**Hand-over after the visit**

The customer is a steel fabricator who runs his own welding cells in two shifts, and whose own fitters mend what breaks. He needs a six-axis arc welding robot arm on a floor stand, to weld frames held in fixtures. With similar firms we expect to deliver 1,200 a year.

**What it must do**
- Carry 6 kg at the tool flange, with up to 10 N m about the wrist's centre and 5 N m about the flange's own axis, plus 90 N of wire-feeding gear on the arm near the elbow.
- Reach 1,250 mm from the base's turning axis to the wrist's centre.
- Turn at least 150° each way at the base and in wrist roll.
- Move at 130°/s on the three main axes and 300°/s at the wrist.
- Return to a taught point within ±0.1 mm.
- Hold still when power fails, and keep its positions, also while the memory's backup supply is renewed.
- Survive a runaway into the end of travel without a broken link.

**What it must fit**
- Tool flange to ISO 9409-1-40-4-M6. He keeps his water-cooled push-pull torches, with a 30 mm hose package and a 24 V collision sensor.
- The robot's mounting face stands 200 mm above an uneven concrete floor, level with the fixtures. Floor area is 600 by 800 mm; M16 bonded anchors, at least 80 mm apart.
- The cell's hoist lifts 150 kg at a time; the torch can come off first.
- Supply: 200 V three-phase, 1.5 kW.
- 0 to 45 °C, spatter and grinding dust.

**Repairs**

Cables to the wrist wear first. His fitters want to change them without disturbing the rest of the arm's wiring.

**Our side**

We are machine builders with casting, machining and sheet metal work. Our gear cutting stops at spur gears, and we cannot heat-treat aluminium castings ourselves.

---

**What the shoulder has to hold**

The worst static case is the arm stretched level. I take a shoulder 150 mm ahead of the base axis, a lower arm of 614 mm and a forearm of 640 mm set 125 mm above the elbow axis. The wrist centre then reaches 150 + 614 + √(640² + 125²) = 1,416 mm. The reserve over 1,250 lets the torch work with the elbow bent.

With estimated masses, the moments about the shoulder are:
- lower arm, 12.5 kg at 0.3 m: 37 N m
- elbow with its drives, 17 kg at 0.63 m: 105 N m
- forearm, 10 kg at 0.94 m: 92 N m
- wrist, 2 kg at 1.27 m: 25 N m
- payload, 60 N at the flange, 1.36 m out: 82 N m
- feeding gear, 90 N at about 0.74 m: 67 N m

That is about 410 N m, and it sizes the second axis.

**Elbow motor at the elbow, no parallel link**

A parallel link would let the elbow motor sit at the shoulder. That motor weighs about 5 kg, so the link saves 5 × 9.81 × 0.61 = 30 N m of 410. In return it adds pivots that wear and sweeps the space behind the arm. I put the motor inside the elbow barrel, with its brake and encoder standing out for the fitter.

**Three main joints from one pattern**

±0.1 mm at this reach rules out ordinary gear trains with backlash. All three joints use bought cycloidal reducers whose own main bearings carry the next link.

- **Shoulder (L):** the smaller reducer, size 25, is rated 245 N m and fails even without the feeding gear (about 340 N m). Size 42 is rated 412 N m. A 1.2 kW motor gives 3.9 × 140 × 0.81 = 442 N m. That about equals the need, so I leave out a balancer, which would be one more part to wear.
- **Base (S):** size 42 at 120 to 1 with a 0.6 kW motor gives 1.9 × 120 × 0.81 = 185 N m to turn the arm.
- **Elbow (U):** the same motor with size 25 also gives 185 N m. Payload, forearm and wrist ask about 90 N m, and the feeding gear at most 25 more.

L and U share one input gear. The gears are hobbed from 16MnCr5, case-hardened and ground. Ten M10 screws hold each size 42 carrier. At 38 kN each on a 76 mm circle they pass 10 × 38,000 × 0.15 × 0.038 = 2,170 N m by friction, against L's peak of 1,029. Two dowels in radial slots back them up and leave the centring to the carrier's pilot.

**Iron below the shoulder, aluminium beyond it**

Base and turret are grey iron, since their weight does not load the shoulder. The lower arm's casting in iron, with the same walls, would weigh 2.7 times as much and add some 30 N m, more than the reducer allows. So lower arm, elbow housing, forearm and wrist body are A356, sand cast and heat-treated by the foundry.

The lower arm is a cored box of about 120 by 90 mm with 8 mm walls. L's peak torque bends it at roughly 12 MPa across the hatch, so stiffness and castability set its size. Sand casting suits 1,200 a year and asks for draft, core openings that double as cable windows, and bosses where screws land. Bores that share an axis are cut from a common datum. The forearm covers, 2,400 a year and all alike, are gravity die cast. Flat covers and plates are laser cut.

**A wrist without bevel gears of our own**

One option is to put all three wrist motors behind the elbow and drive through nested shafts and several bevel pairs. Having the B and T motors in the forearm instead costs U only 1.8 × 9.81 × 0.45 = 8 N m. Each drives a toothed belt along one cheek. A single bought pair of mitre gears turns the T drive round the corner. R has its motor at the rear of the elbow housing and a long shaft.

All three use 100 W motors and size 17 strain wave sets:

| Axis | Rated torque | Asked |
|---|---|---|
| R | 0.32 × 80 × 0.75 = 19 N m | 10 |
| B | 0.32 × 80 × 0.70 = 18 N m | 10 |
| T | 0.32 × 50 × 0.70 = 11 N m | 5 |

Crossed roller bearings carry R and the flange. Two angular contact bearings, preloaded by a chosen shim, carry the wrist between the forearm's cheeks.

**Cables that turn with the joints**

At the base, a 16 mm harness rolls in a loop 930 mm long, inside a polypropylene tray that keeps it off the iron. It passes the shoulder and elbow in wraps, clamped on both sides of each joint.

The wrist has a harness of its own, plugged to the main one behind a hatch in the elbow. It lies in a 460 mm loop round the R shaft, so that roll bends it more than it twists it. Slots in the R disc and hub let it be laid in with its plugs on.

The torch's 30 mm hose cannot follow: the R reducer's bore is 11 mm, and a hollow drive would be far larger. It runs outside, where it can be changed with the torch.

**When the control fails**

Every motor has a spring-set brake. S, L and U end half a degree beyond their range on urethane. At the base, a turret lug meets a sleeved 20 mm steel pin, left soft on purpose. S's peak torque loads it with 550 / 0.194 = 2.8 kN. The pin bends over at about 350 × 1,333 / 24.5 = 19 kN, meant to be before a casting breaks, and is then replaced.

Without a stop, a runaway of R would tear the wrist harness. A lug on the forearm's flange therefore meets a soft 10 mm pin in the elbow housing, 167.5° each way. R's peak torque loads the pin with 43 / 0.062 = 0.7 kN. It bends over at about 350 × 167 / 27 = 2.2 kN, which is 134 N m about R. With the torch swung out, the forearm has perhaps 0.5 kg m² and brings 0.5 × 0.5 × 5.9² = 9 J at full speed, so the pin gives way by some 9 / (134 - 43) = 0.1 rad.

B ends at 135.5° each way, where the wrist's nose meets a urethane edge on the rib between the forearm's cheeks. B's peak torque presses there with 43 / 0.053 = 0.8 kN. The rib is 12 mm thick: even without the cheeks' help it yields only at about 165 × 2,016 / (0.71 × 42) = 11 kN, where 8 mm would yield at 5.

**A stand that comes apart from the arm**

A taller base casting could give the 200 mm, but arm and stand together come to about 195 kg, beyond the hoist. The stand is therefore a separate welding of laser-cut S235. Floor plates, levelling shims, feet, walls, top plate and milled pads add up to exactly 200 mm. It covers 510 by 702 mm. With the arm sideways, L's peak alone pulls each foot bolt with 1,029 / (2 × 0.304) = 1.7 kN.

**Putting it together and mending it**

The stand is levelled and the base bolted on. The loop tray, harness and S reducer go into the open base, then the turret is lowered on. Lower arm, elbow, R drive and forearm follow, and the harness is clamped before each link hides it. The wrist is built on the bench and held by parts pushed in from both cheeks. The large motors come off with four screws each, the elbow's after its cover. L's and U's take their brakes along, and the arm would drop, so that joint must first lie on its stop, where its own weight keeps it. For L's motor the lower arm lies level to the rear, with the forearm raised 45°; for U's it leans 20° back, with the forearm folded down. The brake is released there, and the joint sinks the last half degree before a screw is loosened. Even the stretched arm's 424 N m would press L's stop pin with only 424 / 0.132 = 3.2 kN. A label beside each of the two motors shows its pose. If a motor is dead, a sling from the hoist carries the arm there, with the base still bolted down and that joint's brake released. For a new wrist harness, the forearm, the R hub with its bearing and the R motor come off, the R reducer's cup is unscrewed, and the R shaft is drawn out with the old harness; the main harness stays. The backup pack sits behind its own small plate, and its board has a second socket, so the new pack goes on before the old one comes off.

**Check against the brief**

- 6 kg and 90 N: narrowly missed in one pose. Stretched level, L needs about 410 of 412 N m with the payload's weight at the flange, but about 415 with its centre 170 mm from the wrist's centre, as 10 N m allows. The empty feeder table and the wire buffer add 1.4 × 9.81 × 0.63 = 9 N m more. As drawn, this is a pose to pass through, not to weld in. The lower arm must become 60 mm shorter: that takes (30.4 × 9.81 + 150) × 0.06 = 27 N m off the 424, leaves 397, and still reaches 1,356 mm. The masses are estimates without the hose package, and a hanging forearm brings the feeder further forward, so the parts and the hose must be weighed and both poses worked out again before that length is settled.
- Wrist moments: met, 18 and 11 N m against 10 and 5.
- Reach: met, 1,416 mm, and 1,356 with the shorter lower arm.
- Turning: met for the bare arm, ±170° at the base and ±167° in roll. The outside hose allows less in some poses. Whether 150° is left with it on must be tried; if not, it needs more length or another guide.
- Speed: not shown yet. The axes are rated 150 to 170°/s and 340 to 520°/s; for this the L motor must run at 3,730 rpm and the small ones at up to 4,530. Even the 130 and 300°/s asked take 130 × 140 / 6 = 3,030 and 300 × 80 / 6 = 4,000 rpm, and power over torque puts their rated speed near 3,000. Their makers must confirm the top speeds, or the ratios must change.
- ±0.1 mm: to be tested. Bending B also turns T slightly, which the controller must correct.
- Holding: to be tested. All six motors have brakes, and L's must hold 424 / 140 = 3.0 N m.
- Memory: met, by the backup pack and its second socket.
- Runaway: to be tested on S, L, U, R and B, which all end on stops. First the castings must be worked out against the 19 kN of the large pins, and against the swinging arm's energy at L's front bumper, where no pin gives way. T has no stop, but no cable runs inside it. Wound round its 80 mm nose, the 30 mm hose pulls with at most 32 / 0.055 = 580 N. That may tear the hose, but at the elbow it makes 580 × 0.75 = 435 N m, below U's own peak of 550, and breaks no link there. About B it makes up to 580 × 0.09 = 52 N m, above B's peak of 43; whether the reducer's cup and the wrist bear that is still to be worked out.
- Flange and sensor: met, four M6 on a 40 mm circle with a 25 mm bore and a 6 mm dowel, and a 24 V contact. Torch: met for one make; the holder has a single bolt pattern, so another make may need its own holder. Which makes he keeps must be asked, and stays open until then.
- Height, floor area and anchors: met, 200 mm, 510 by 702 mm of 600 by 800, anchors 85 mm apart against 80. How uneven his floor is must be asked, since over a high spot only the 3 mm shim can come out.
- Hoist: about 130 kg, to be weighed. The arm must hang with L 65° back, the forearm level, and the torch and wire feeder off; otherwise it may tip. All motors stay on, and their brakes hold it. Should L's slip, the arm sinks 25° onto its stop and the centre of mass moves back by about (12.5 × 28 + 17 × 85 + 10 × 143 + 2 × 176) / 130 = 28 mm, of the 50 by which it lies inside the eye bolts' triangle. Nobody stands under it, and the first lift stops a hand's breadth up to see that it hangs level.
- 1.5 kW: to be tested. The motors' ratings add up to 2.7 kW, so it rests on the duty. The draw over his welding cycle must be worked out beforehand; if it is too high, the controller must let fewer axes speed up at once.
- Two shifts: life is not shown. For L's reducer, which works close to its rating, and for bearings, belts and harness loops it has to be calculated from the same cycle.
- Heat, spatter and dust: sealed joints, and sealed plugs on the motors that stand in the open; to be tested. L's motor gives 442 N m against 397 with the shorter arm, so its rating at 45 °C is needed from the maker.
- Wrist cables: met, since the main harness stays, but the R shaft has to come out. The S reducer is the other awkward repair, since the turret must come off.
- 1,200 a year: the processes suit it. The first base and lower arm castings should be sectioned at their thick places for voids.

**An arm too long for its shoulder**

The model below still has the 614 mm lower arm, and this holds up its release. Once the length is settled, the casting's hatch and windows and the harness inside it have to be laid out anew.

design.py (build123d, millimetres) builds the pieces and their assembly, and ends with product, the parts list, where each made piece names the folder of its shop programs. Its other words: bodies: what moves as one, the first standing still; joins: how the copies of a body hold; joints: a tree, each at 0 in the pose drawn; stops: copies that meet at the end of a range; couples: gears, screws, belts and cables; cables: drawn only; order: each copy with the way it comes from, and how far; show: about six seconds of the product at work; stands: false if it is held, hung or bolted down; mounted: what a wall, door or bench holds; yearly: how many are made in a year; spec: the ratings, loads, sizes and flows of such a product; drives: what moves each axis; tools: tool points with their payload; harnesses: wires and cables with their ends, holds and runs, cut to length. Part 1 of 5:

FILE: design.py
"""Six-axis arc welding robot of the 6 kg class on a welded riser, with push-pull torch and wire buffer."""
import functools
import math
from bisect import bisect
from collections import namedtuple
from itertools import accumulate, pairwise

from build123d import *


UP = (Align.CENTER, Align.CENTER, Align.MIN)
DOWN = (Align.CENTER, Align.CENTER, Align.MAX)
WAY = {"+X": (1, 0, 0), "-X": (-1, 0, 0), "+Y": (0, 1, 0), "-Y": (0, -1, 0), "+Z": (0, 0, 1), "-Z": (0, 0, -1)}
PIPE_1_8, PG_9 = 9.728, 15.2  # ISO 7 R 1/8, DIN 40430 Pg 9
PITCH = {3: 0.5, 4: 0.7, 5: 0.8, 6: 1, 8: 1.25, 10: 1.5, 12: 1, 16: 2, PIPE_1_8: 0.907, PG_9: 1.41}  # M12 x 1: IEC 61076-2-101
PILOT_PLAY = 0.04  # a pilot is this much under its H7 bore
BEARING_FIT, HOUSING_FIT, SLIP_FIT = 0.01, 0.02, 0.02  # one ring of a thin bearing is tight, on steel or in aluminium; the other slides on with play
SMALL_FIT, SMALL_PLAY = 0.006, 0.01  # a miniature bearing is tight in its seat, and its g6 shaft slides in
CLAMP_GAP = 0.4  # under a clamp ring, so that it bears on a bearing that is 0.12 under its width
DRAFT, LEAD_IN, BLEND = 1.5, 0.6, 6

# Holes enter the face that looks toward "side" at "level"; "at" holds their other two coordinates; recess: diameter and height of a counterbore above that level; frame: where these count from;
# slots: so many holes of a dowel pair, from the first, are slots along the line between the two.
Holes = namedtuple("Holes", "side level at d depth tapped recess frame slots", defaults=(False, None, Location(), 0))
# A turned piece along z from "start": its outside and its bore as steps of (diameter, to z).
Turned = namedtuple("Turned", "start outer inner edge", defaults=((), 0.5))


def polar(radius, angle, centre=(0, 0)):
    return centre[0] + radius * math.cos(math.radians(angle)), centre[1] + radius * math.sin(math.radians(angle))


def ring(diameter, count, start=0, centre=(0, 0)):
    return [polar(diameter / 2, start + 360 * k / count, centre) for k in range(count)]


def corners(width, height, centre=(0, 0)):
    return [(centre[0] + a * width / 2, centre[1] + b * height / 2) for a, b in ((1, 1), (-1, 1), (-1, -1), (1, -1))]


def pilot(diameter):
    return diameter - PILOT_PLAY


def zero_mark(side, level, spot, frame=Location(), depth=2):
    """A dimple on each side of a joint; the two line up at the axis's zero, which tells the encoder its turn"""
    return Holes(side, level + 0.5 * sum(WAY[side]), [spot], 2, depth, frame=frame)


# ---------------------------------------------------------------- axes and pose
RISER_H = 200
SHOULDER_H, SHOULDER_OFFSET = 450, 150
LOWER_ARM, ELBOW_OFFSET, FOREARM, WRIST_LENGTH = 614, 125, 640, 95
POSE = {"S": 2, "L": -46, "U": -45, "R": 0, "B": 135, "T": 0}
RANGE = {"S": (-170, 170), "L": (-90, 155), "U": (-85, 160), "R": (-167, 167), "B": (-135, 135), "T": (-360, 360)}
OVERRUN = 0.5  # all axes but T meet their stops this far beyond the range
STOP_AT = {a: (RANGE[a][0] - OVERRUN, RANGE[a][1] + OVERRUN) for a in "SLURB"}
DOWEL, DOWEL_SEAT, BASE_DOWEL = (6, 10), 6, (10, 24)  # ISO 2338
SLOT_PLAY = 2  # a dowel's slot is this much longer than wide

# ---------------------------------------------------------------- riser
RISER_W, RISER_WALL, RISER_TOP = 320, 12, 15
PAD_W, PAD_T, PAD_INSET = 95, 20, 20
FLOOR_PLATE, FLOOR_PLATE_T, FLOOR_PLATE_SHIFT = (130, 130), 20, (-32, 10)
ANCHOR_SPACING = 85  # M16 bonded anchors ask for 80
FLOOR_ANCHORS = Holes("+Z", FLOOR_PLATE_T, [(FLOOR_PLATE_SHIFT[0] + side * ANCHOR_SPACING / 2, 48) for side in (-1, 1)], 18, FLOOR_PLATE_T)
SHIM_D, SHIM_T, FOOT_T = 44, 3, 20
FOOT_Z = FLOOR_PLATE_T + SHIM_T
WALL_Z = FOOT_Z + FOOT_T
WALL_H = RISER_H - PAD_T - RISER_TOP - WALL_Z
RISER_WINDOW = (116, 75)
RISER_LINE = (1, 0.3)  # engraved centre line, for setting the riser out on the floor
RISER_HOLE = 200  # reaches the hose fittings under the base
FOOT = [(58, 130), (130, 58), (255, 58), (255, 200), (190, 300), (58, 300)]
FOOT_BOLT = (152, 276)
GUSSET = [(0, 0), (86, 0), (86, 6), (6, 110), (0, 110)]
GUSSETS_AT = (-150, -88, 88, 150)
BASE_BOLTS = RISER_W - 2 * PAD_INSET
PAD_HOLE = Holes("+Z", PAD_T, [(0, 0)], 16, PAD_T, True)
BASE_DOWEL_AT = (108, 144)  # and opposite
PAD_DOWEL = Holes("+Z", PAD_T, [tuple(v - BASE_BOLTS / 2 for v in BASE_DOWEL_AT)], BASE_DOWEL[0], BASE_DOWEL[1] / 2)
FLOOR_PLATE_HOLE = Holes("+Z", FLOOR_PLATE_T, [(0, 0)], 16, FLOOR_PLATE_T, True)

# ---------------------------------------------------------------- main drives; depths count from the motor's flange face
MOTOR_FLANGE, MOTOR_FLANGE_T, MOTOR_PILOT, MOTOR_PCD = 110, 14, 95, 130  # servo frame 110
STATOR_BODY, BRAKE_BODY, ENCODER_D = 106, 88, 66
TIE_BOLTS, PLATE_PAD = ring(98, 4, 45), (32, 0.45)  # the stator's four tie bolts; the pad of its rating plate: width, and share of the stack
STACK_600, STACK_1200, BRAKE_L, ENCODER_L = 65, 94, 42, 30
SOCKET_Y, POWER_SOCKET, ENCODER_SOCKET = 44, (-10, 14), (12, 14)  # on the encoder cap's terminal box: x, z
MOTOR_SHAFT, MOTOR_SHAFT_L, KEY, KEY_L, KEY_AT = 19, 35, 6, 20, 19  # DIN 6885
WELL_DEPTH, CARRIER_FACE, CARRIER_RECESS, CARRIER_PCD = 16, 30, 3, 76
CASE_FLANGE_T, CASE_FACE, CASE_SPIGOT, CASE_POCKET = 16, 84, 12, 19
INPUT_SEAL, INPUT_PASSAGE = (30, 40, 7), 35
# Grease goes in under the spur gears, passes the discs, pins and bearings, and leaves beside the input seal
OUTLET_R, OUTLET_DEPTH, OUTLET_D, PLUG_THREAD = 23.5, 25, 6, 10
GEAR_HUB, GEAR_NECK, GEAR_FROM, GEAR_TO, PINS = 42, 12, 85, 95, 40
Cycloid = namedtuple("Cycloid", "carrier body flange pcd carrier_screw case_screw module pinion wheel screws first_screw dowels")
SIZE_42 = Cycloid(100, 130, 160, 146, 10, 8, 1, 17, 51, 10, 18, 2)  # 120 to 1
SIZE_25 = Cycloid(96, 112, 136, 124, 8, 6, 0.8, 18, 54, 10, 4, 0)  # 120 to 1
SIZE_42_L = SIZE_42._replace(module=SIZE_25.module, pinion=SIZE_25.pinion, wheel=63)  # 140 to 1, with the same input gear as U
# Ten M10 at 38 kN pass 2170 N m by friction, more than size 42's shock torque of 2060. Two hardened dowels between them hold the joint until the stop pin bends.
# The carrier's pilot centres the joint, so both dowels stand in radial slots and bear only torque.
CARRIER_DOWEL, CARRIER_DOWEL_PCD, CARRIER_DOWEL_ANGLE = (8, 20), 84, 72  # ISO 8734
CASE_SCREWS = 12
CAPTIVE_WASHER_T = 1.6  # hardened, under the reducers' screws where they bear on aluminium
O_RING_CORD, O_RING_Z, FACE_RING = 2, -90, 54
BONDED_SEAL = (9, 5.7, 1)  # shuts the input gear's bore
MOTOR_SHAFT_HOLE = Holes("-Z", -MOTOR_SHAFT_L, [(0, 0)], 5, 13, True)
KEYWAY_REACH, KEYWAY_RELIEF = 12.3, (25.2, 5)  # the keyway runs out in a groove at the floor of the bore
CLEARANCE = {3: 3.4, 4: 4.5, 5: 5.5, 6: 6.6, 8: 9, 10: 11, 16: 18}


def input_gear_blank(size):
    return Turned(-GEAR_TO, [(size.module * (size.pinion + 2), -GEAR_HUB), (INPUT_SEAL[0], -7)], [(0, -MOTOR_SHAFT_L), (MOTOR_SHAFT, -7)])


def drive_seat(axis, face, centre, size, outlet):
    """The wall between a main motor and its reducer's carrier"""
    motor, back, turn = "+" + axis, "-" + axis, -90 * (axis == "X")
    return dict(
        well=Holes(motor, face, [centre], MOTOR_PILOT, WELL_DEPTH),
        recess=Holes(back, face - CARRIER_FACE - CARRIER_RECESS, [centre], size.carrier, CARRIER_RECESS),
        seal=Holes(back, face - CARRIER_FACE, [centre], INPUT_SEAL[1], INPUT_SEAL[2] + 0.5),
        passage=Holes(back, face - CARRIER_FACE, [centre], INPUT_PASSAGE, CARRIER_FACE - WELL_DEPTH),
        grease_way=Holes(back, face - CARRIER_FACE, [polar(OUTLET_R, outlet, centre)], 4, CARRIER_FACE - OUTLET_DEPTH),
        carrier=Holes(back, face - CARRIER_FACE, ring(CARRIER_PCD, size.screws, size.first_screw + turn, centre), CLEARANCE[size.carrier_screw], CARRIER_FACE - WELL_DEPTH),
        dowel=Holes(back, face - CARRIER_FACE, ring(CARRIER_DOWEL_PCD, size.dowels, CARRIER_DOWEL_ANGLE + turn, centre), CARRIER_DOWEL[0] + 0.03, CARRIER_FACE - WELL_DEPTH, slots=size.dowels))


def passage(port, to, d=OUTLET_D):
    """The drilling that goes on from the end of a plug's thread to this level"""
    level = port.level - math.copysign(port.depth, port.level - to)
    return Holes(port.side, level, port.at, d, abs(level - to))


# ---------------------------------------------------------------- cable clips: bundle, bundle's axis to screw
Clip = namedtuple("Clip", "d reach")
BRANCH_D = 9
CLIP_16, CLIP_13, CLIP_9, CLIP_8, CLIP_25 = Clip(16, 15), Clip(13, 14), Clip(BRANCH_D, 13), Clip(8, 12), Clip(25, 20)
CLIP_W, CLIP_T, CLIP_LINER = 12, 0.8, 1.5
LOOP_R, LOOP_ANGLE, LOOP_CLIP_LIFT = 122, 45, 2  # the harness's rolling loop in the base
LOOP_TOP_R, LOOP_TOP_AIM = 114, -12  # the turret's clip points along the inner wall, round which it draws the loop
# The loop rolls in a polypropylene tray: an open ring on the base's floor with a wall welded round each edge, and a second ring under the turret
LOOP_PLATE, LOOP_PLATE_T, LOOP_GAP, LOOP_GAP_ANGLE = (292, 200), 3, 90, 80
LOOP_WALL_T, LOOP_WALL_H, LOOP_DOOR_H = 2, 148, 73
LOOP_SCREWS = [polar(LOOP_R + CLIP_16.reach, LOOP_GAP_ANGLE + angle) for angle in (60, 140, 220, 300)]
LOOP_PLATE_HOLES, SUNK_HEAD = Holes("+Z", LOOP_PLATE_T, LOOP_SCREWS, CLEARANCE[4], LOOP_PLATE_T), 9  # ISO 10642 M4

# ---------------------------------------------------------------- stops
# A pressed-in pin with a urethane sleeve. The pin is unhardened: it bears the drive's peak torque, and in a crash it bends at 19 kN, before a casting breaks.
STOP_PIN, STOP_SEAT, STOP_PAD_D, STOP_BOSS_R = (20, 65), (19.99, 33), 40, 25
BUMPER_D, BUMPER_H, BUMPER_SEAT = 48, 30, 5  # urethane, 15 of stroke
# R: a soft pin in the elbow housing, above the axis, and a lug below it on the forearm's flange, whose flat sides meet the pin
R_STOP_PIN, R_STOP_SEAT, R_STOP_R = (10, 55), 23, 62
R_LUG_W = 2 * R_STOP_R * math.sin(math.radians(STOP_AT["R"][1])) - R_STOP_PIN[0]
CAP_HOLE, CAP_D, CAP_H = 20, 28, 10  # rubber caps
RUBBER_GRIP = 0.4  # interference of sleeves and grommets

# ---------------------------------------------------------------- base
BASE_W, BASE_T, BASE_H, BASE_R, BASE_WALL = 314, 20, 146, 166, 8
BOX_W, BOX_Y, BOX_TOP = 216, 232, 140
BOX_MID, BOX_OPENING = 80, (190, 92)
BOX_CORNER = 16  # the box carries the S stop: its walls are as thick as the frame of its opening, with round corners inside
S_MOTOR_Z = 285
PEDESTAL_Z = S_MOTOR_Z - CASE_FACE
BASE_DRUM = [(0, 0), (BASE_R - 0.5, 0), (BASE_R, BASE_T), (BASE_R - 2.5, BASE_H), (0, BASE_H)]
BASE_FLOOR = 18  # ties the pedestal to the drum
BASE_WELL = [(84, BASE_FLOOR, 8), (BASE_R - BASE_WALL - 1, BASE_FLOOR, 8), (BASE_R - BASE_WALL - 1, 230), (82, 230)]
BASE_HOLLOW = [(0, -30), (76, -30), (75, 150, 10), (62, 172, 6), (0, 172)]
DRAIN_X, DRAIN_Y = -59, -168
S_STOP_R, S_MARK = 194, Rot(0, 0, -70)
PORT_X, PORTS_Y, PORT_Z, FITTING_H, EARTH_X = -86, (188, 160), 48, 20.5, -40  # grease ports of S and earth screw in the connector box
BASE_HOLES = dict(
    anchor=Holes("+Z", BASE_T - 2, corners(BASE_BOLTS, BASE_BOLTS), CLEARANCE[16], BASE_T - 2, recess=(32, 3)),
    tooling=Holes("+Z", BASE_T, corners(288, 216), 8, BASE_T - 6),  # hold the casting on the mill
    pocket=Holes("+Z", PEDESTAL_Z, [(0, 0)], SIZE_42.body, CASE_POCKET),
    case=Holes("+Z", PEDESTAL_Z, ring(SIZE_42.pcd, CASE_SCREWS, 15), 8, 17, True),
    grease=Holes("+Z", PEDESTAL_Z - CASE_POCKET, ring(80, 2), PIPE_1_8, 10, True),
    ports=Holes("-X", PORT_X - 23, [(y, PORT_Z) for y in PORTS_Y], PIPE_1_8, 23, True),
    hoses=Holes("+Y", 84, [(x, PORT_Z) for x in (-2, -22)], 12, 18),
    earth=Holes("+Y", BOX_Y - 18, [(EARTH_X, PORT_Z)], 5, 11, True, (26, 3)),
    pad=Holes("+Z", BOX_TOP - 9, [(0, S_STOP_R)], *STOP_SEAT, recess=(STOP_PAD_D + 1, 10)),
    dowel=Holes("-Z", 0, corners(2 * BASE_DOWEL_AT[0], 2 * BASE_DOWEL_AT[1])[::2], BASE_DOWEL[0] + 0.03, BASE_DOWEL[1] / 2 + 1),
    mark=zero_mark("+X", BASE_R - 2.5, (0, BASE_H - 6), S_MARK),
    clip=Holes("-Z", 0, [polar(LOOP_R + CLIP_16.reach, LOOP_ANGLE)], 5, BASE_FLOOR + LOOP_CLIP_LIFT, True),
    loop_plate=Holes("-Z", 0, LOOP_SCREWS, 4, BASE_FLOOR, True),
    plate=Holes("+Y", BOX_Y, [(x, BOX_MID + z) for x in (-100.5, 100.5) for z in (-42, 0, 42)], 5, 11, True),
    drain=Holes("-Y", DRAIN_Y + 2, [(DRAIN_X, BASE_T)], PIPE_1_8, 24, True, (22, 4)))
PANEL, PANEL_T = (214, 116), 4
SOCKETS_X, SOCKET_CUTOUT, SOCKET_SCREWS, SOCKET_INSERT = (73, 9), (35, 65), (32, 83), 10  # heavy-duty housing size 10B, whose hood is 57 across its levers
BATTERY_X, BATTERY_OPENING, BATTERY_PLATE, BATTERY_PLATE_T = -57, (64, 84), (74, 114), 2
CELL_Y, CELL_L = -24, 52
BOARD, BOARD_Y, BOARD_T, BOARD_HOLES, STANDOFF_H = (58, 34), 22, 1.6, [(-24, 0), (24, 0)], 10
PANEL_HOLES = Holes("+Z", PANEL_T, [p for x in SOCKETS_X for p in corners(*SOCKET_SCREWS, (x, 0))], 4, PANEL_T, True)
BATTERY_SCREWS = corners(56, 104)
BASE_HOLES["battery"] = Holes("+Y", BOX_Y, [(x - BATTERY_X, BOX_MID + z) for x, z in BATTERY_SCREWS], 4, 10, True)
CELL_CLIP_HOLE = Holes("-Z", 0, [(0, CELL_Y + CLIP_25.reach)], CLEARANCE[5], BATTERY_PLATE_T)

# ---------------------------------------------------------------- turret
L_MOTOR_X = -20
SHOULDER = (-SHOULDER_OFFSET, SHOULDER_H)
SKIRT_Z, DECK_Z, DECK_UNDER = BASE_H + 2, 280, 266
SKIRT = [(0, SKIRT_Z), (169, SKIRT_Z), (168.5, 165, 2), (165, 165), (164, 177, 8), (140, 190, 40), (100, 196), (0, 196)]
TURRET_PLAN = [(126, -140, 44), (126, 74, 24), (72, 138, 40), (-70, 138, 40), (-114, 60, 60), (-114, -140, 60)]
REAR_BOX = (150, 204, 166, 212)  # width, to y, from z, to z
SIDE_WALL_X = (106, 123)
SIDE_WALL = [(-104, 200), (76, 200), (74, 236), (42, 320, 6), (-98, 320, 10), (-104, 290)]
EYE_BOLT_AT = (111, 26)
# The arm is hoisted without its torch and wire feeder, with L 65 back and the forearm level; its centre of mass then lies 50 inside each side of the three eyes' triangle.
FAR_EYES_AT, FAR_EYES_Z = [(-93, -40), (-93, 168)], 288
EYE_LUG_ROOT, EYE_LUG_W, EYE_LUG_H = (-66, 116), 28, 22  # carries the rear eye beyond the deck
CHEEK_X, CHEEK_R, CHEEK_RIM_X, CHEEK_BACK = -70, 117, -8, -62
CHEEK_DISC_T, CHEEK_BOSS_R, CHEEK_EDGE, MOTOR_SEAT_R = 22, 106, 10, 79
CHIN = (-134, 250)  # where the cheek's front sweeps into the turret's wall
LIP_X = 92
BOWL = [(0, CHEEK_RIM_X), (120, CHEEK_RIM_X, 30), (152, 34, 40), (154, 100), (0, 100)]
FLANK = [(-176, 440), (-176, 566, 6), (-160, 577, 20), (-112, 577, 40), (-8, 478, 90), (70, 272), (-100, 272)]
FLANK_T = 11
FLANK_FOOT, FLANK_FOOT_AT, FLANK_FOOT_H = (34, 72, 10), (-75, 44), 13  # leads the flank's pull into the deck, behind the S motor base
CHEEK_ROOM, CHEEK_FACE_Z = 80, 296
NECK_ROOM = [(-126, 240), (-126, 262, 10), (-204, 352, 8), (-72, 362, 8), (-72, 292, 4), (-100, 286, 6), (-100, 240)]
CABLE_PORT, CABLE_PORT_D = (-30, 106), 42
CHEEK_CLIPS = [((4, 346), 270), *((polar(106, angle, SHOULDER), angle) for angle in (285, 195))]  # screw and its direction from the bundle
LOOP_ROOF_Z = 172
TURRET_CLIP_Z = LOOP_ROOF_Z - LOOP_CLIP_LIFT
MARK_PAD_R, L_MARK_Y = 171, -18
SKIRT_PADS = [(S_MARK, 30, 13), (Rot(0, 0, 22), 20, 24)]  # place, width, height
S_LUG_W, S_LUG_REACH, S_LUG_H = 24, 206, 32
S_LUG = [(-44, -156), (-S_LUG_W / 2, -176, 28), (-S_LUG_W / 2, -S_LUG_REACH, 5), (S_LUG_W / 2, -S_LUG_REACH, 5), (S_LUG_W / 2, -176, 28), (44, -156), (44, -134), (-44, -134)]
L_STOP_R, L_STOP_ANGLE = 132, 270
BUMPER_X, BUMPER_Y, BUMPER_R = -156, SHOULDER[0] + BUMPER_H, 220  # its face lies plumb under the L axis
BUMPER_Z = SHOULDER_H - BUMPER_R
BUMPER_PLATE = [(BUMPER_X - 28, BUMPER_Y - 2, 4), (-70, BUMPER_Y - 2), (-70, BUMPER_Y + 18), (BUMPER_X - 28, BUMPER_Y + 18, 4)]
BUMPER_RIB = [(BUMPER_X - 26, BUMPER_Y + 12), (-90, BUMPER_Y + 12), (-108, -26)]
S_BASE_BORE, S_BASE_SCREWS, S_SEAT_R = 152, ring(172, 12, 7.5), 96
S_RELIEF_R, S_RELIEF_Z = S_BASE_BORE / 2 + 3, S_MOTOR_Z + 3  # cheek and flank clear the S motor base
S_RELIEF = [(0, DECK_Z), (S_RELIEF_R, DECK_Z, 2), (S_RELIEF_R, S_RELIEF_Z, 5.5), (0, S_RELIEF_Z)]
S_BASE = Turned(-CARRIER_FACE - CARRIER_RECESS, [(190, DECK_UNDER - S_MOTOR_Z), (S_BASE_BORE - 0.15, 0)],
                [(SIZE_42.carrier, -CARRIER_FACE), (INPUT_SEAL[1], -22.5), (INPUT_PASSAGE, -WELL_DEPTH), (MOTOR_PILOT, 0)], 0.8)
S_BASE_HOLES = dict(
    {name: drive_seat("Z", 0, (0, 0), SIZE_42, 0)[name] for name in ("carrier", "dowel", "grease_way")},
    outlet=Holes("+Z", 0, [(66, 0)], PIPE_1_8, PLUG_THREAD, True),
    blank=Holes("+X", S_BASE.outer[0][0] / 2, [(0, -OUTLET_DEPTH)], 8, 13, True),
    rim=Holes("-Z", S_BASE.start, S_BASE_SCREWS, CLEARANCE[8], 14),
    motor=Holes("+Z", 0, ring(MOTOR_PCD, 4, 45), 8, 15, True))
S_BASE_HOLES |= dict(passage=passage(S_BASE_HOLES["blank"], OUTLET_R), riser=passage(S_BASE_HOLES["outlet"], -OUTLET_DEPTH))
TURRET_HOLES = dict(
    drive_seat("X", L_MOTOR_X, SHOULDER, SIZE_42_L, 90),
    motor=Holes("+X", L_MOTOR_X, ring(MOTOR_PCD, 4, 45, SHOULDER), 8, 14, True),
    clip=Holes("-X", CHEEK_X + 1, [screw for screw, _ in CHEEK_CLIPS], 5, 10, True),
    loop=Holes("-Z", TURRET_CLIP_Z, [polar(LOOP_TOP_R + CLIP_16.reach, LOOP_ANGLE)], 5, 11, True),
    loop_plate=Holes("-Z", LOOP_ROOF_Z, LOOP_SCREWS, 4, 10, True),
    pad=Holes("-X", CHEEK_X + 1, [polar(L_STOP_R, L_STOP_ANGLE, SHOULDER)], *STOP_SEAT),
    bore=Holes("-Z", DECK_UNDER, [(0, 0)], S_BASE_BORE, DECK_Z - DECK_UNDER),
    rim=Holes("-Z", DECK_UNDER, S_BASE_SCREWS, 8, DECK_Z - DECK_UNDER, True),
    port=Holes("+Z", DECK_Z, [CABLE_PORT], CABLE_PORT_D, 16),
    eye=Holes("+Z", 322, [EYE_BOLT_AT], 10, 20, True),
    far_eyes=Holes("+Z", FAR_EYES_Z, FAR_EYES_AT, 10, 22, True, (28, 3)),
    bumper=Holes("-Y", BUMPER_Y, [(BUMPER_X, BUMPER_Z)], 8, 14, True, (BUMPER_D + 2, 3)),
    outlet=Holes("+Z", SHOULDER_H + 93, [(L_MOTOR_X - OUTLET_DEPTH, SHOULDER[0])], PIPE_1_8, PLUG_THREAD, True, (13, 32)),
    side=Holes("+X", 125, [(-88, 244), (-88, 306)], 6, 10, True),  # for the user's hose brackets
    s_mark=zero_mark("+X", MARK_PAD_R, (0, SKIRT_Z + 6), S_MARK),
    l_mark=zero_mark("+Z", SHOULDER_H + CHEEK_R + 6, (CHEEK_X + 6, SHOULDER[0] + L_MARK_Y)),
    front=Holes("-Y", -138, [(-14, 226)], CAP_HOLE, 10, recess=(CAP_D + 2, 4)))  # a look at the S reducer and the harness's loop
TURRET_HOLES["drilling"] = passage(TURRET_HOLES["outlet"], SHOULDER_H + OUTLET_R)

# ---------------------------------------------------------------- lower arm: z along it, x across, the front at -y
U_MOTOR_X = -5
L_FACE, U_FACE = L_MOTOR_X - CASE_FACE, U_MOTOR_X - CASE_FACE
U_MARK = Rot(20, 0, 0)
# along, outer side, inner side, front, back, fullness
ARM_ROWS = [(-10, -132, -108, -80, 80, 4, 0), (45, -166, -107, -86, 86, 4, 0), (115, -208, -107, -84, 84, 4.5, 0), (170, -218, -109, -74, 74, 5, 0),
            (245, -220, -128, -63, 63, 5, 0), (420, -218, -128, -60, 60, 5, 0), (500, -184, -113, -64, 64, 4.5, 0), (565, -144, -105, -68, 68, 4, 0), (610, -122, -104, -68, 68, 4, 0)]
ARM_WALL, ARM_ROOM = 8, (98, 528)
# hubs as radius, x
LOWER_HUB = [(0, L_FACE), (115, L_FACE), (115, -116, 5), (98, -120, 6), (96, -140, 5), (0, -143)]
UPPER_HUB = [(0, U_FACE), (70, U_FACE), (71, -101, 3), (78, -102, 3), (78, -126, 5), (0, -128)]
LOWER_WELL, UPPER_WELL = (86, -133), (70, -118)  # radius and floor of the screws' wells
ARM_WINDOWS = [(196, 122, 76), (476, 96, 76)]  # on the inner side: middle, length, width
HATCH_Z, HATCH, HATCH_OPENING, HATCH_X = 335, (86, 200), (58, 160), -221
ARM_SEATS, ARM_CLIP_X = (288, 392, 330), -146  # two cable clips and the earth screw
ARM_LUG_R, ARM_LUG_X = 16, -88  # meets the turret's pad as L ends backward
ARM_LUG = polar(L_STOP_R, L_STOP_ANGLE - STOP_AT["L"][0] + 2 * math.degrees(math.asin((STOP_PAD_D / 2 + ARM_LUG_R) / (2 * L_STOP_R))))
WEDGE_ANGLE, WEDGE_W = 270 - STOP_AT["L"][1], 48  # meets the bumper as L ends forward
WEDGE = [polar(BUMPER_R - 60, WEDGE_ANGLE), (*polar(BUMPER_R + 24, WEDGE_ANGLE), 10), (-52, 268), (-30, 268), (-30, 144)]
U_STOP_R, U_STOP_ANGLE = 114, 90 + sum(STOP_AT["U"]) / 2  # the elbow's pad stands in the middle of the angle that the lower arm never reaches
EAR_DROP, EAR_REACH = polar(U_STOP_R, 180 - (STOP_AT["U"][1] - STOP_AT["U"][0]) / 2)
EAR_Y, EAR_Z, EAR_X = EAR_REACH - STOP_PAD_D / 2, LOWER_ARM - EAR_DROP, (-134, -105)  # an ear on each flank meets that pad
EAR = [(56, EAR_Z - 21), (EAR_Y, EAR_Z - 15, 6), (EAR_Y, EAR_Z + 15, 6), (56, EAR_Z + 36)]
ARM_HOLES = dict(
    lower_pocket=Holes("+X", L_FACE, [(0, 0)], SIZE_42.body, CASE_POCKET),
    upper_pocket=Holes("+X", U_FACE, [(0, LOWER_ARM)], SIZE_25.body, CASE_POCKET),
    lower=Holes("-X", LOWER_WELL[1] + 2, ring(SIZE_42.pcd, CASE_SCREWS, 15), CLEARANCE[8], 27, recess=(17, 4)),
    upper=Holes("-X", UPPER_WELL[1] + 2, ring(SIZE_25.pcd, CASE_SCREWS, 15, (0, LOWER_ARM)), CLEARANCE[6], 27, recess=(13, 4)),
    lower_grease=Holes("-X", LOWER_WELL[1], ring(80, 2), PIPE_1_8, 10, True),
    upper_grease=Holes("-X", UPPER_WELL[1], ring(70, 2, 0, (0, LOWER_ARM)), PIPE_1_8, 10, True),
    hatch=Holes("-X", HATCH_X, [(y, HATCH_Z + z) for y in (-36, 36) for z in (-84, 0, 84)], 4, 10, True),
    l_mark=zero_mark("+X", L_FACE, (L_MARK_Y, 108)),
    u_mark=zero_mark("+Y", 70.5, (U_FACE - 6, 0), Pos(0, 0, LOWER_ARM) * U_MARK),
    clip=Holes("+X", ARM_CLIP_X + 18, [(CLIP_13.reach, z) for z in ARM_SEATS], 5, 18, True))
HATCH_T = 2

# ---------------------------------------------------------------- elbow housing: x along U, the forearm toward -y
BARREL = [(0, -70), (85, -70), (87, 0), (85, 84), (0, 84)]
BARREL_X = (-70, 84)
BARREL_ROOM = 73
MOTOR_ROOM = [(0, U_MOTOR_X), (76, U_MOTOR_X), (76, 120), (0, 120)]
NOSE_Y, TAIL_Y = -138, 150
# along, bottom, top, sides, fullness
TUBE_ROWS = [(-146, 69, 181, -56, 56, 2, 0), (-120, 68, 182, -58, 58, 2.1, 0), (-55, 66, 181, -63, 63, 3, 0), (35, 66, 180, -63, 63, 3.2, 0), (110, 70, 179, -56, 56, 3, 0), (158, 73, 177, -53, 53, 2.4, 0)]
ELBOW_WALL = 7
WEB = [(-128, 118), (-128, 74, 10), (-78, -22), (78, -22), (114, 62, 20), (114, 118)]
WEB_ROOM = [(-112, 118), (-112, 86, 10), (-70, 0), (72, 0), (105, 64, 14), (105, 118)]
WEB_X = 52
PASSAGE, PASSAGE_D = (82, 72), 32  # the harness crosses the housing here, and its motor plugs pass
# Behind this hatch the wrist harness is plugged to the main one. From its clip it lies in a rolling loop round the R shaft, inside a liner, so that R bends it more than it twists it
ELBOW_HATCH, ELBOW_OPENING, ELBOW_HATCH_AT, ELBOW_HATCH_X = (132, 72), (104, 58), (52, 131), -66
COIL_R = 32
LINER_D, LINER_WALL, LINER_L, LINER_END, LINER_GRIP = 80, 2, 110, -12, 0.08
COIL_LUG_X, COIL_LUG_W, COIL_CLIP_TILT, BRANCH_SEAT_X = (-50, -37), 11.5, 30, 42
TABLE_Y, TABLE_Z, TABLE_FOOT, TABLE_SCREWS = -52, 184, (72, 92), (52, 72)
BUFFER_PAD, BUFFER_PAD_X = (94, 120), 64
R_BEARING, R_BEARING_Y = (60, 90, 13), -136
R_AXIS_AT = (0, ELBOW_OFFSET)
R_RING_PCD, R_TAIL_PCD = 101, 88
U_STOP, U_STOP_X = polar(U_STOP_R, U_STOP_ANGLE), -100
U_STOP_SEAT = (STOP_PIN[0] - 0.03, STOP_SEAT[1])  # tighter than in iron, so that the warm aluminium still grips the pin
U_OUTLET_ANGLE = 126
U_OUTLET = (U_MOTOR_X - OUTLET_DEPTH, polar(OUTLET_R, U_OUTLET_ANGLE)[1])
R_PORT_Y = R_BEARING_Y + R_BEARING[2] / 2  # on the grease groove of the bearing's outer ring
ELBOW_HOLES = dict(
    drive_seat("X", U_MOTOR_X, (0, 0), SIZE_25, U_OUTLET_ANGLE),
    motor=Holes("-X", U_MOTOR_X - 18, ring(MOTOR_PCD, 4, 45), 8, 18, True),
    guard=Holes("-X", BARREL_X[0], ring(157, 4, 85), 4, 10, True),
    cover=Holes("+X", BARREL_X[1], ring(161, 4, 45), 4, 9, True),
    way_in=Holes("-X", 2 - WEB_X, [PASSAGE], PASSAGE_D, 10, recess=(PASSAGE_D + 6, 14)),
    way_out=Holes("+X", WEB_X - 2, [PASSAGE], PASSAGE_D, 10, recess=(PASSAGE_D + 6, 14)),
    hatch=Holes("-X", ELBOW_HATCH_X, corners(118, 50, ELBOW_HATCH_AT), 4, 8, True),
    coil_clip=Holes("-X", COIL_LUG_X[0], [(10, ELBOW_OFFSET)], 5, COIL_LUG_X[1] - COIL_LUG_X[0], True),
    branch_clip=Holes("-X", BRANCH_SEAT_X, [(PASSAGE[0] - 19, ELBOW_OFFSET - 18)], 5, 10, True),
    bracket=Holes("+X", BUFFER_PAD_X, [(BUFFER_PAD[0], BUFFER_PAD[1] + z) for z in (-10, 10)], 6, 15, True),
    r_inlet=Holes("+X", 48, [(R_PORT_Y, ELBOW_OFFSET - 25)], 6, 7.6, True, (12, 8)),
    r_outlet=Holes("+X", 55, [(R_PORT_Y, ELBOW_OFFSET - 7)], 6, 7.6, True, (12, 8)),
    vent=Holes("+X", 61, [(0, ELBOW_OFFSET + 4)], 6, 8, True, (12, 5)),
    bearing=Holes("-Y", NOSE_Y, [R_AXIS_AT], R_BEARING[1], 15),
    throat=Holes("-Y", NOSE_Y, [R_AXIS_AT], LINER_D - LINER_GRIP, 22),
    ring=Holes("-Y", NOSE_Y, ring(R_RING_PCD, 8, 0, R_AXIS_AT), 4, 10, True),
    tail_bore=Holes("+Y", TAIL_Y, [R_AXIS_AT], 72, 18),
    tail=Holes("+Y", TAIL_Y, ring(R_TAIL_PCD, 4, 0, R_AXIS_AT), 5, 12, True),
    table=Holes("+Z", TABLE_Z, corners(*TABLE_SCREWS, (0, TABLE_Y)), 6, 17, True),
    pad=Holes("-X", U_STOP_X, [U_STOP], *U_STOP_SEAT, recess=(2 * STOP_BOSS_R, 3)),
    mark=zero_mark("+Y", 85, (BARREL_X[0] + 5, 0), U_MARK),
    r_stop=Holes("-Y", NOSE_Y, [(0, ELBOW_OFFSET + R_STOP_R)], R_STOP_PIN[0] - 0.02, R_STOP_SEAT),
    cap=Holes("-Y", -108, [U_OUTLET], CAP_HOLE, 20, recess=(CAP_D + 4, 14)),
    outlet=Holes("-Y", -88, [U_OUTLET], PIPE_1_8, 15, True))  # under the cap
ELBOW_HOLES |= dict(drilling=passage(ELBOW_HOLES["outlet"], polar(OUTLET_R, U_OUTLET_ANGLE)[0]), r_way_in=passage(ELBOW_HOLES["r_inlet"], 35, 3), r_way_out=passage(ELBOW_HOLES["r_outlet"], 43, 3))
GUARD_R, GUARD_BORE, GUARD_T, GUARD_NOTCH = 111, 142, 3, (8, 136)
GUARD_CLIP_R, GUARD_CLIP_ANGLE = 88, -12
GUARD_CLIP_HOLE = Holes("-Z", 0, [polar(GUARD_CLIP_R + CLIP_13.reach, GUARD_CLIP_ANGLE)], CLEARANCE[5], GUARD_T)
MOTOR_COVER, MOTOR_COVER_T, MOTOR_COVER_BEND = [(49, 15), (60, 15), (74, 0), (85, 0)], 1.2, 5  # its inside as radius and height
MOTOR_COVER_HOLES = Holes("+Z", MOTOR_COVER_T, ELBOW_HOLES["cover"].at, CLEARANCE[4], MOTOR_COVER_T)

# ---------------------------------------------------------------- wrist drives
WAVE_OD, WAVE_W, WAVE_PCD, WAVE_PD, WAVE_CUP, WAVE_HUB = 60, 6.5, 54, 43.2, 21.4, 11.1  # strain wave cup set 17
WAVE_BOSS, WAVE_BOSS_T, WAVE_BORE, WAVE_BOSS_PCD, WAVE_SCREWS = 27.6, 3.6, 11, 19, 12
CUP_SCREW = 5  # six, at 8 kN each, pass 68 N m
SMALL_FLANGE, SMALL_FLANGE_T, SMALL_PILOT, SMALL_PCD = 60, 6, 50, 70  # flat servo frame 60
SMALL_STACK, SMALL_BRAKE_L, SMALL_ENCODER_L = 36, 26, 24
SMALL_SOCKET_Y, SMALL_SOCKETS = 22, ((-10, 12), (11, 12))
SMALL_SHAFT, SMALL_SHOULDER, SMALL_SHAFT_L = 8, 4.5, 14.7
SMALL_SHAFT_HOLE = Holes("-Z", -SMALL_SHAFT_L, [(0, 0)], 3, 8, True)
WAVE_SET_HOLES = [Holes(side, 9.4, [(0, 8.8)], 3, 6, True) for side in ("+X", "+Y")]
JOURNAL = 8
BEARING_688, BEARING_685 = (8, 16, 5), (5, 11, 5)
SEAT_688 = BEARING_688[1] - SMALL_FIT

# R axis: z is the elbow's y
R_WAVE_Y = 156
R_MOTOR_Y = R_WAVE_Y + WAVE_HUB + SMALL_SHOULDER
R_HUB_Y, R_DISC_Y = -160, R_BEARING_Y + R_BEARING[2]
R_LEAD_R, R_LEAD_D, R_LEAD_SLOT = 22, 12, 6  # the wrist harness is laid into the disc through a slot, and its plugs pass the middle of the hub
R_DISC_SPIGOT, R_HUB_FLOOR, R_HEADS_D = 3.5, -149, 29  # hub and disc are both centred in the bearing's inner ring
R_HUB_END = R_DISC_Y - R_DISC_SPIGOT - CLAMP_GAP
R_FRONT_SEAL = (68, 82, 7)
R_HUB = Turned(R_HUB_Y - 3, [(pilot(66), R_HUB_Y), (110, -148), (R_FRONT_SEAL[0], R_BEARING_Y), (R_BEARING[0], R_HUB_END)], [(58, R_HUB_FLOOR), (R_HEADS_D, R_HUB_END)])
R_DISC_SCREWS = [polar(22, a + b) for a in (0, 180) for b in (-48, 0, 48)]
R_MARK = Rot(0, 0, -112.5)
R_HUB_HOLES = dict(
    forearm=Holes("-Z", R_HUB_Y, [polar(42, a + b) for a in (0, 180) for b in (-28, 0, 28)], 6, 12, True),
    dowel=Holes("-Z", R_HUB_Y, [(0, -44)], DOWEL[0], DOWEL_SEAT),
    disc=Holes("-Z", R_HUB_FLOOR, R_DISC_SCREWS, CLEARANCE[5], R_HUB_END - R_HUB_FLOOR),
    lead=Holes("-Z", R_HUB_FLOOR, [(0, R_LEAD_R)], R_LEAD_D, R_HUB_END - R_HUB_FLOOR))
R_HUB_MARK, R_RING_MARK = zero_mark("+X", 55, (0, -151), R_MARK), zero_mark("+X", 55.5, (0, -144), R_MARK)
R_RING = Turned(-147, [(111, NOSE_Y - CLAMP_GAP), (pilot(R_BEARING[1]), R_BEARING_Y)], [(R_FRONT_SEAL[1], -140), (79, R_BEARING_Y)], 0.4)
R_RING_HOLES = Holes("-Z", -142.5, ring(R_RING_PCD, 8), CLEARANCE[4], 4.5, recess=(7.5, 4.5))
R_DISC = Turned(R_DISC_Y - R_DISC_SPIGOT, [(R_BEARING[0] - SLIP_FIT, R_DISC_Y), (68, R_DISC_Y + 10)], [(R_HEADS_D, R_DISC_Y), (WAVE_BORE, R_DISC_Y + 10)])
R_DISC_HOLES = dict(
    hub=Holes("-Z", R_DISC.start, R_DISC_SCREWS, 5, R_DISC_SPIGOT + 10, True),
    shaft=Holes("-Z", R_DISC_Y, ring(WAVE_BOSS_PCD, 6), CLEARANCE[CUP_SCREW], 10),
    lead=Holes("-Z", R_DISC.start, [(0, R_LEAD_R)], R_LEAD_D, R_DISC_SPIGOT + 10))
R_SHAFT_END = R_WAVE_Y - WAVE_CUP
R_SHAFT = Turned(R_DISC_Y + 6, [(pilot(WAVE_BORE), R_DISC_Y + 10), (28, R_SHAFT_END), (pilot(WAVE_BORE), R_SHAFT_END + 3)])
R_SHAFT_HOLES = dict(
    front=Holes("-Z", R_DISC_Y + 10, ring(WAVE_BOSS_PCD, 6), CUP_SCREW, 11.5, True),
    rear=Holes("+Z", R_SHAFT_END, ring(WAVE_BOSS_PCD, 6), CUP_SCREW, 10, True))
R_SEAL, R_SEAL_Y = (28, 40, 7), 120
TAIL_BEARING, TAIL_BEARING_Y = (28, 52, 12), 106  # centres the shaft and its flexspline in the reducer's housing
# Its outer ring is shut in between a shoulder and a circlip; the inner ring floats, since the crossed roller bearing locates the shaft
CIRCLIP_GROOVE = (55, 2.15)  # DIN 472 for a bore of 52
CIRCLIP_T, CIRCLIP_W, CIRCLIP_LUG, CIRCLIP_HOLE, CIRCLIP_GAP = 2, 4.7, 6.7, 2.5, 7.6
R_HOUSING = Turned(TAIL_BEARING_Y - 7, [(62, 131), (pilot(72), TAIL_Y), (100, 160)],
                   [(TAIL_BEARING[1] - HOUSING_FIT, TAIL_BEARING_Y + TAIL_BEARING[2]), (47, R_SEAL_Y), (R_SEAL[1], R_SEAL_Y + 7), (32, 132), (46, R_WAVE_Y), (WAVE_OD, 160)])
R_HOUSING_HOLES = dict(
    wave=Holes("+Z", R_WAVE_Y, ring(WAVE_PCD, WAVE_SCREWS), 3, 7, True),
    tail=Holes("+Z", 160, ring(R_TAIL_PCD, 4), CLEARANCE[5], 10))
R_ADAPTER = Turned(160, [(100, R_MOTOR_Y)], [(WAVE_OD, 167), (SMALL_PILOT, R_MOTOR_Y)])
R_ADAPTER_HOLES = dict(
    tail=Holes("+Z", R_MOTOR_Y, ring(R_TAIL_PCD, 4), CLEARANCE[5], 12),
    motor=Holes("+Z", R_MOTOR_Y, ring(SMALL_PCD, 4, 45), 4, 12, True))
END_WASHER = (14, 1.5)

# ---------------------------------------------------------------- forearm: the wrist centre is its origin, the elbow lies toward +y
FORE_X, FORK_X, FORK_DEPTH, FORE_END = 50, 42, 108, FOREARM + R_HUB_Y
FORE_ROWS = [(-47, -47, 47, -64, 64, 8, 0), (70, -47, 47, -64, 64, 8, 0), (360, -45, 45, -64, 64, 8, 0), (395, -48, 48, -60, 60, 6, 0), (435, -53, 53, -54, 54, 2.4, 0), (472, -53, 53, -53, 53, 2, 0)]
FORE_FLANGE_D, FORE_FLANGE_T, FORE_FLANGE_EDGE = 110, 12, 0.5
FORE_ROOM = [(114, -39.5, 8), (385, -38.5, 30), (430, -30, 30), (510, -30), (510, 30), (430, 30, 30), (385, 38.5, 30), (114, 39.5, 8)]
FORE_ROOM_PLAN = [(-FORK_X, 100), (FORK_X, 100), (FORK_X, 382, 12), (20, 408, 12), (20, 520), (-20, 520), (-20, 408, 12), (-FORK_X, 382, 12)]
SCREW_POCKET, SCREW_POCKET_X, WINDOW_CORNER = (52, 62), 29, 7
BELT_PITCH, BELT_W, PULLEY_TEETH, B_BELT_TEETH, T_BELT_TEETH = 4.5, 6, 20, 124, 86
B_MOTOR_Y, T_MOTOR_Y = [(teeth - PULLEY_TEETH) * BELT_PITCH / 2 for teeth in (B_BELT_TEETH, T_BELT_TEETH)]
MOTOR_WINDOW, PLUG_WINDOW, PLUG_WINDOW_Y = (67, 62), (62, 50), 328
MOTOR_PLATE, MOTOR_PLATE_T, MOTOR_PLATE_SCREWS, BELT_TRAVEL = (100, 60), 4, (84, 46), 4
MOTOR_PLATE_HOLES = Holes("-Z", 0, ring(SMALL_PCD, 4, 45), 4, MOTOR_PLATE_T, True)
COVER_R, COVER_END, COVER_TAPER, COVER_STEP, COVER_H, COVER_WALL = 45.5, 384, 0.25, 12, 22, 3.5
COVER_PANEL_R, COVER_PANEL_END = 32, 350
COVER_SCREWS = [(y, z) for y in (62, 214, 366) for z in (-37.5, 37.5)]
COVER_HOLES = Holes("+Z", COVER_STEP - 4, COVER_SCREWS, CLEARANCE[4], COVER_STEP - 4, recess=(8, 5))
B_HOUSING_PCD, T_RETAINER_PCD = 74, 62
B_BEARING, B_BEARING_X, SIDE_BEARING = (50, 65, 7), 25, (40, 52, 7)
# The two angular contact bearings of B are set against each other. The shim under the retainer is chosen 0.05 thicker than the gap that it fills, for about 150 N of preload.
BEARING_SHIM = (SIDE_BEARING[1], 47, 0.5)
SIDE_BEARING_X = FORE_X - BEARING_SHIM[2] - SIDE_BEARING[2]
FORK_RIB_T = 12  # this rib ties the cheeks together behind the wrist and carries B's stop pad
FORE_HOLES = dict(
    b_bore=Holes("+X", FORE_X, [(0, 0)], 66, 12),
    t_bore=Holes("-X", -FORE_X, [(0, 0)], SIDE_BEARING[1] + SLIP_FIT, 12),
    b_ring=Holes("+X", FORE_X, ring(B_HOUSING_PCD, 8, 22.5), 3, 10, True),
    t_ring=Holes("-X", -FORE_X, ring(T_RETAINER_PCD, 4, 45), 3, 10, True),
    b_plate=Holes("+X", FORE_X, corners(*MOTOR_PLATE_SCREWS, (B_MOTOR_Y, 0)), 4, 10, True),
    t_plate=Holes("-X", -FORE_X, corners(*MOTOR_PLATE_SCREWS, (T_MOTOR_Y, 0)), 4, 10, True),
    b_cover=Holes("+X", FORE_X, COVER_SCREWS, 4, 10, True),
    t_cover=Holes("-X", -FORE_X, COVER_SCREWS, 4, 10, True),
    earth=Holes("+X", FORE_X, [(371, 0)], 5, 10, True),
    recess=Holes("+Y", FORE_END, [(0, 0)], 66, 4),
    dowel=Holes("+Y", FORE_END, [(x, -y) for x, y in R_HUB_HOLES["dowel"].at], DOWEL[0] + 0.03, 5),
    mark=zero_mark("-Z", -47, (FORK_X + 3, 0), depth=4),
    hub=Holes("+Y", FORE_END, R_HUB_HOLES["forearm"].at, CLEARANCE[6], FORE_FLANGE_T))
PULLEY_OD, PULLEY_GROOVE, PULLEY_TIP = 27.9, (3, 1.85), 0.5  # for an S4.5M belt, whose teeth are 2.93 wide and 1.71 high
SPACER = Turned(SMALL_SHOULDER, [(10, 9)], [(SMALL_SHAFT, 9)], 0.1)  # between a shaft's shoulder and its pulley
PULLEY = Turned(6.5, [(32, 7.5), (PULLEY_OD, 15)], [(19, SPACER.outer[0][1]), (SMALL_SHAFT, 15)], 0.2)
BELT_Z, PULLEY_SCREW_Z = 11.25, 12
PULLEY_RIM = (32, 1)

PULLEY_SCREW = Holes("+X", PULLEY_OD / 2, [(0, PULLEY_SCREW_Z)], 3, 11, True)

# B axis: z is the forearm's x
B_WAVE_X = FORK_X
B_OUTPUT_X = B_WAVE_X - WAVE_CUP
B_HOUSING = Turned(B_BEARING_X, [(B_BEARING[0] - SLIP_FIT, 32), (54, 33), (64, FORK_X - 1), (pilot(66), FORE_X), (81, FORE_X + 4)], [(45, B_WAVE_X), (WAVE_OD, FORE_X + 4)], 0.3)
B_HOUSING_HOLES = dict(
    wave=Holes("+Z", B_WAVE_X, ring(WAVE_PCD, WAVE_SCREWS), 3, 6, True),
    flange=Holes("+Z", FORE_X + 4, ring(B_HOUSING_PCD, 8, 22.5), CLEARANCE[3], 4))
B_SEAL, B_SEAL_X = (10, 14, 3), 58.3  # runs on the pulley's spacer
B_CAP = Turned(B_WAVE_X + WAVE_W, [(pilot(WAVE_OD), 53), (24, 55.8), (17.6, B_SEAL_X)], [(46, 49.5), (SEAT_688, 54.5), (12.8, B_SEAL_X - B_SEAL[2]), (B_SEAL[1], B_SEAL_X)], 0.2)
B_CAP_HOLES = Holes("+Z", 53, ring(WAVE_PCD, WAVE_SCREWS), CLEARANCE[3], 4.5)
SHAFT_END_X = FORE_X + SMALL_SHAFT_L
B_END_PLAY = 0.3  # the cap's bearing locates the shaft, whose tip floats in the wrist body's bearing
B_SHAFT = Turned(B_OUTPUT_X - 2.5, [(BEARING_685[0] - SMALL_PLAY, B_OUTPUT_X + 2 + B_END_PLAY), (6.5, 30), (JOURNAL, 48.2), (10, 49.5), (JOURNAL, SHAFT_END_X)], edge=0.3)
E_CLIP, E_CLIP_GROOVE = (6, 12, 0.7), (36.3, 37.1)  # holds the wave generator against the collar of the shaft
SHAFT_END_HOLE = Holes("+Z", SHAFT_END_X, [(0, 0)], 3, 8, True)
# T input: z is the wrist's -x
WRIST_X, WRIST_R, WRIST_FRONT, NOSE_D = 40.5, 44, 46, 80
B_PAD_WALL, B_PAD_L, B_PAD_W = 6, 24, 60  # urethane over the edge of the fork's rib; the wrist's nose meets it as B ends either way
FORK_RIB_Y = (NOSE_D / 2 + FORK_RIB_T / 2 + B_PAD_WALL) / math.sin(math.radians(STOP_AT["B"][1])) - FORK_RIB_T / 2
MITRE_TEETH, MITRE_MOUNT, MITRE_SCREW = 20, 21, 16
MITRE_FLAT, MITRE_FLAT_L = 3.7, 5  # on the shaft, under the gear's set screw
MITRE_SET_HOLE = Holes("+X", 8, [(0, MITRE_SCREW)], 3, 4.6, True)
GEAR_ROOM = 24
PINION_SEAL, PINION_SEAL_X = (8, 14, 4), 45
TRUNNION = Turned(MITRE_MOUNT, [(pilot(GEAR_ROOM), WRIST_X), (44, SIDE_BEARING_X), (SIDE_BEARING[0] + BEARING_FIT, FORE_X + 1)],
                  [(SEAT_688, MITRE_MOUNT + 5), (12.8, PINION_SEAL_X - PINION_SEAL[2]), (PINION_SEAL[1], FORE_X - 4), (SEAT_688, FORE_X + 1)], 0.3)
TRUNNION_HOLES = Holes("+Z", FORE_X + 1, ring(32, 4, 45), CLEARANCE[3], 10.5)
T_RETAINER = (72, 48, 2)
PINION_SHAFT = Turned(8, [(JOURNAL - SMALL_PLAY, FORE_X + 1), (10, FORE_X + SMALL_SHOULDER), (JOURNAL, SHAFT_END_X)], edge=0.3)
# T axis: z runs from the wrist centre to the flange
T_BEARING, T_BEARING_Z, SLEEVE_Z, NOSE_PCD = (50, 66, 8), 76, 35, 73
T_OUTPUT_Z = T_BEARING_Z - 4.5
T_WAVE_Z = T_OUTPUT_Z - WAVE_CUP
NOSE_END = T_BEARING_Z + T_BEARING[2]
SLEEVE = Turned(MITRE_MOUNT, [(pilot(GEAR_ROOM), SLEEVE_Z), (58, SLEEVE_Z + 2.5)], [(SEAT_688, MITRE_MOUNT + 5), (13.5, SLEEVE_Z - 2.5), (SEAT_688, SLEEVE_Z + 2.5)], 0.3)
T_SPACER = Turned(SLEEVE.inner[0][1], [(10, SLEEVE.inner[1][1])], [(JOURNAL, SLEEVE.inner[1][1])], 0.1)  # between the inner rings, so that the gear is pushed home past the balls
SLEEVE_HOLES = Holes("+Z", SLEEVE_Z + 2.5, corners(25, 43), CLEARANCE[3], 2.5)
T_SHAFT = Turned(8, [(JOURNAL - SMALL_PLAY, SLEEVE_Z + 2.5), (10, T_WAVE_Z - WAVE_HUB), (JOURNAL, T_WAVE_Z - 0.3)], edge=0.3)
T_SHAFT_HOLE = Holes("+Z", T_WAVE_Z - 0.3, [(0, 0)], 3, 8, True)
NOSE = Turned(WRIST_FRONT, [(NOSE_D, NOSE_END - CLAMP_GAP)], [(WAVE_OD, T_WAVE_Z), (46, 70), (61, T_BEARING_Z), (T_BEARING[1], NOSE_END - CLAMP_GAP)])
NOSE_HOLES = dict(
    wave=Holes("-Z", T_WAVE_Z, ring(WAVE_PCD, WAVE_SCREWS), 3, 7, True),
    front=Holes("+Z", NOSE_END - CLAMP_GAP, ring(NOSE_PCD, 6, 30), CLEARANCE[3], 20),
    rear=Holes("-Z", WRIST_FRONT, ring(NOSE_PCD, 6, 30), CLEARANCE[3], 20))
T_SEAL, NOSE_RING_END = (55, 63, 5), NOSE_END + 6
NOSE_RING = Turned(NOSE_END, [(NOSE_D, NOSE_RING_END)], [(61, NOSE_RING_END - T_SEAL[2]), (T_SEAL[1], NOSE_RING_END)], 0.3)
NOSE_RING_MARK, FLANGE_MARK = zero_mark("+X", NOSE_D / 2, (0, NOSE_END + 3)), zero_mark("+X", 25, (0, WRIST_LENGTH - 2.5))
NOSE_RING_HOLES = Holes("+Z", NOSE_RING_END, ring(NOSE_PCD, 6, 30), CLEARANCE[3], NOSE_RING_END - NOSE_END)
# The flexspline sits on the flange's own boss. The disc is a ring round that boss, and its screws clamp only the bearing's inner ring.
FLANGE_DISC_END, FLANGE_DISC_SCREWS, FLANGE_DISC_SINK = T_BEARING_Z + 2.5, ring(43, 6), 3.3
FLANGE_DISC = Turned(T_OUTPUT_Z, [(55, T_BEARING_Z), (pilot(T_BEARING[0]), FLANGE_DISC_END)], [(28, FLANGE_DISC_END)], 0.3)
FLANGE_DISC_HOLES = Holes("-Z", T_OUTPUT_Z + FLANGE_DISC_SINK, FLANGE_DISC_SCREWS, CLEARANCE[3], FLANGE_DISC_END - T_OUTPUT_Z - FLANGE_DISC_SINK, recess=(6, FLANGE_DISC_SINK))
FLANGE = Turned(T_OUTPUT_Z - 3, [(pilot(WAVE_BORE), T_OUTPUT_Z), (WAVE_BOSS, FLANGE_DISC_END + CLAMP_GAP), (T_BEARING[0], NOSE_END), (T_SEAL[0], NOSE_RING_END), (50, WRIST_LENGTH)],
                [(0, 89), (25, WRIST_LENGTH)])  # ISO 9409-1-40-4-M6
FLANGE_HOLES = dict(
    tool=Holes("+Z", WRIST_LENGTH, ring(40, 4, 45), 6, 10, True),
    dowel=Holes("+Z", WRIST_LENGTH, [(0, 20)], DOWEL[0], DOWEL_SEAT),
    disc=Holes("-Z", FLANGE_DISC_END + CLAMP_GAP, FLANGE_DISC_SCREWS, 3, 5, True),
    wave=Holes("-Z", T_OUTPUT_Z, ring(WAVE_BOSS_PCD, 6), CUP_SCREW, 10, True))
WRIST_RELIEF = (26, 38, 48)  # cored pocket in the wrist body: radii and depth
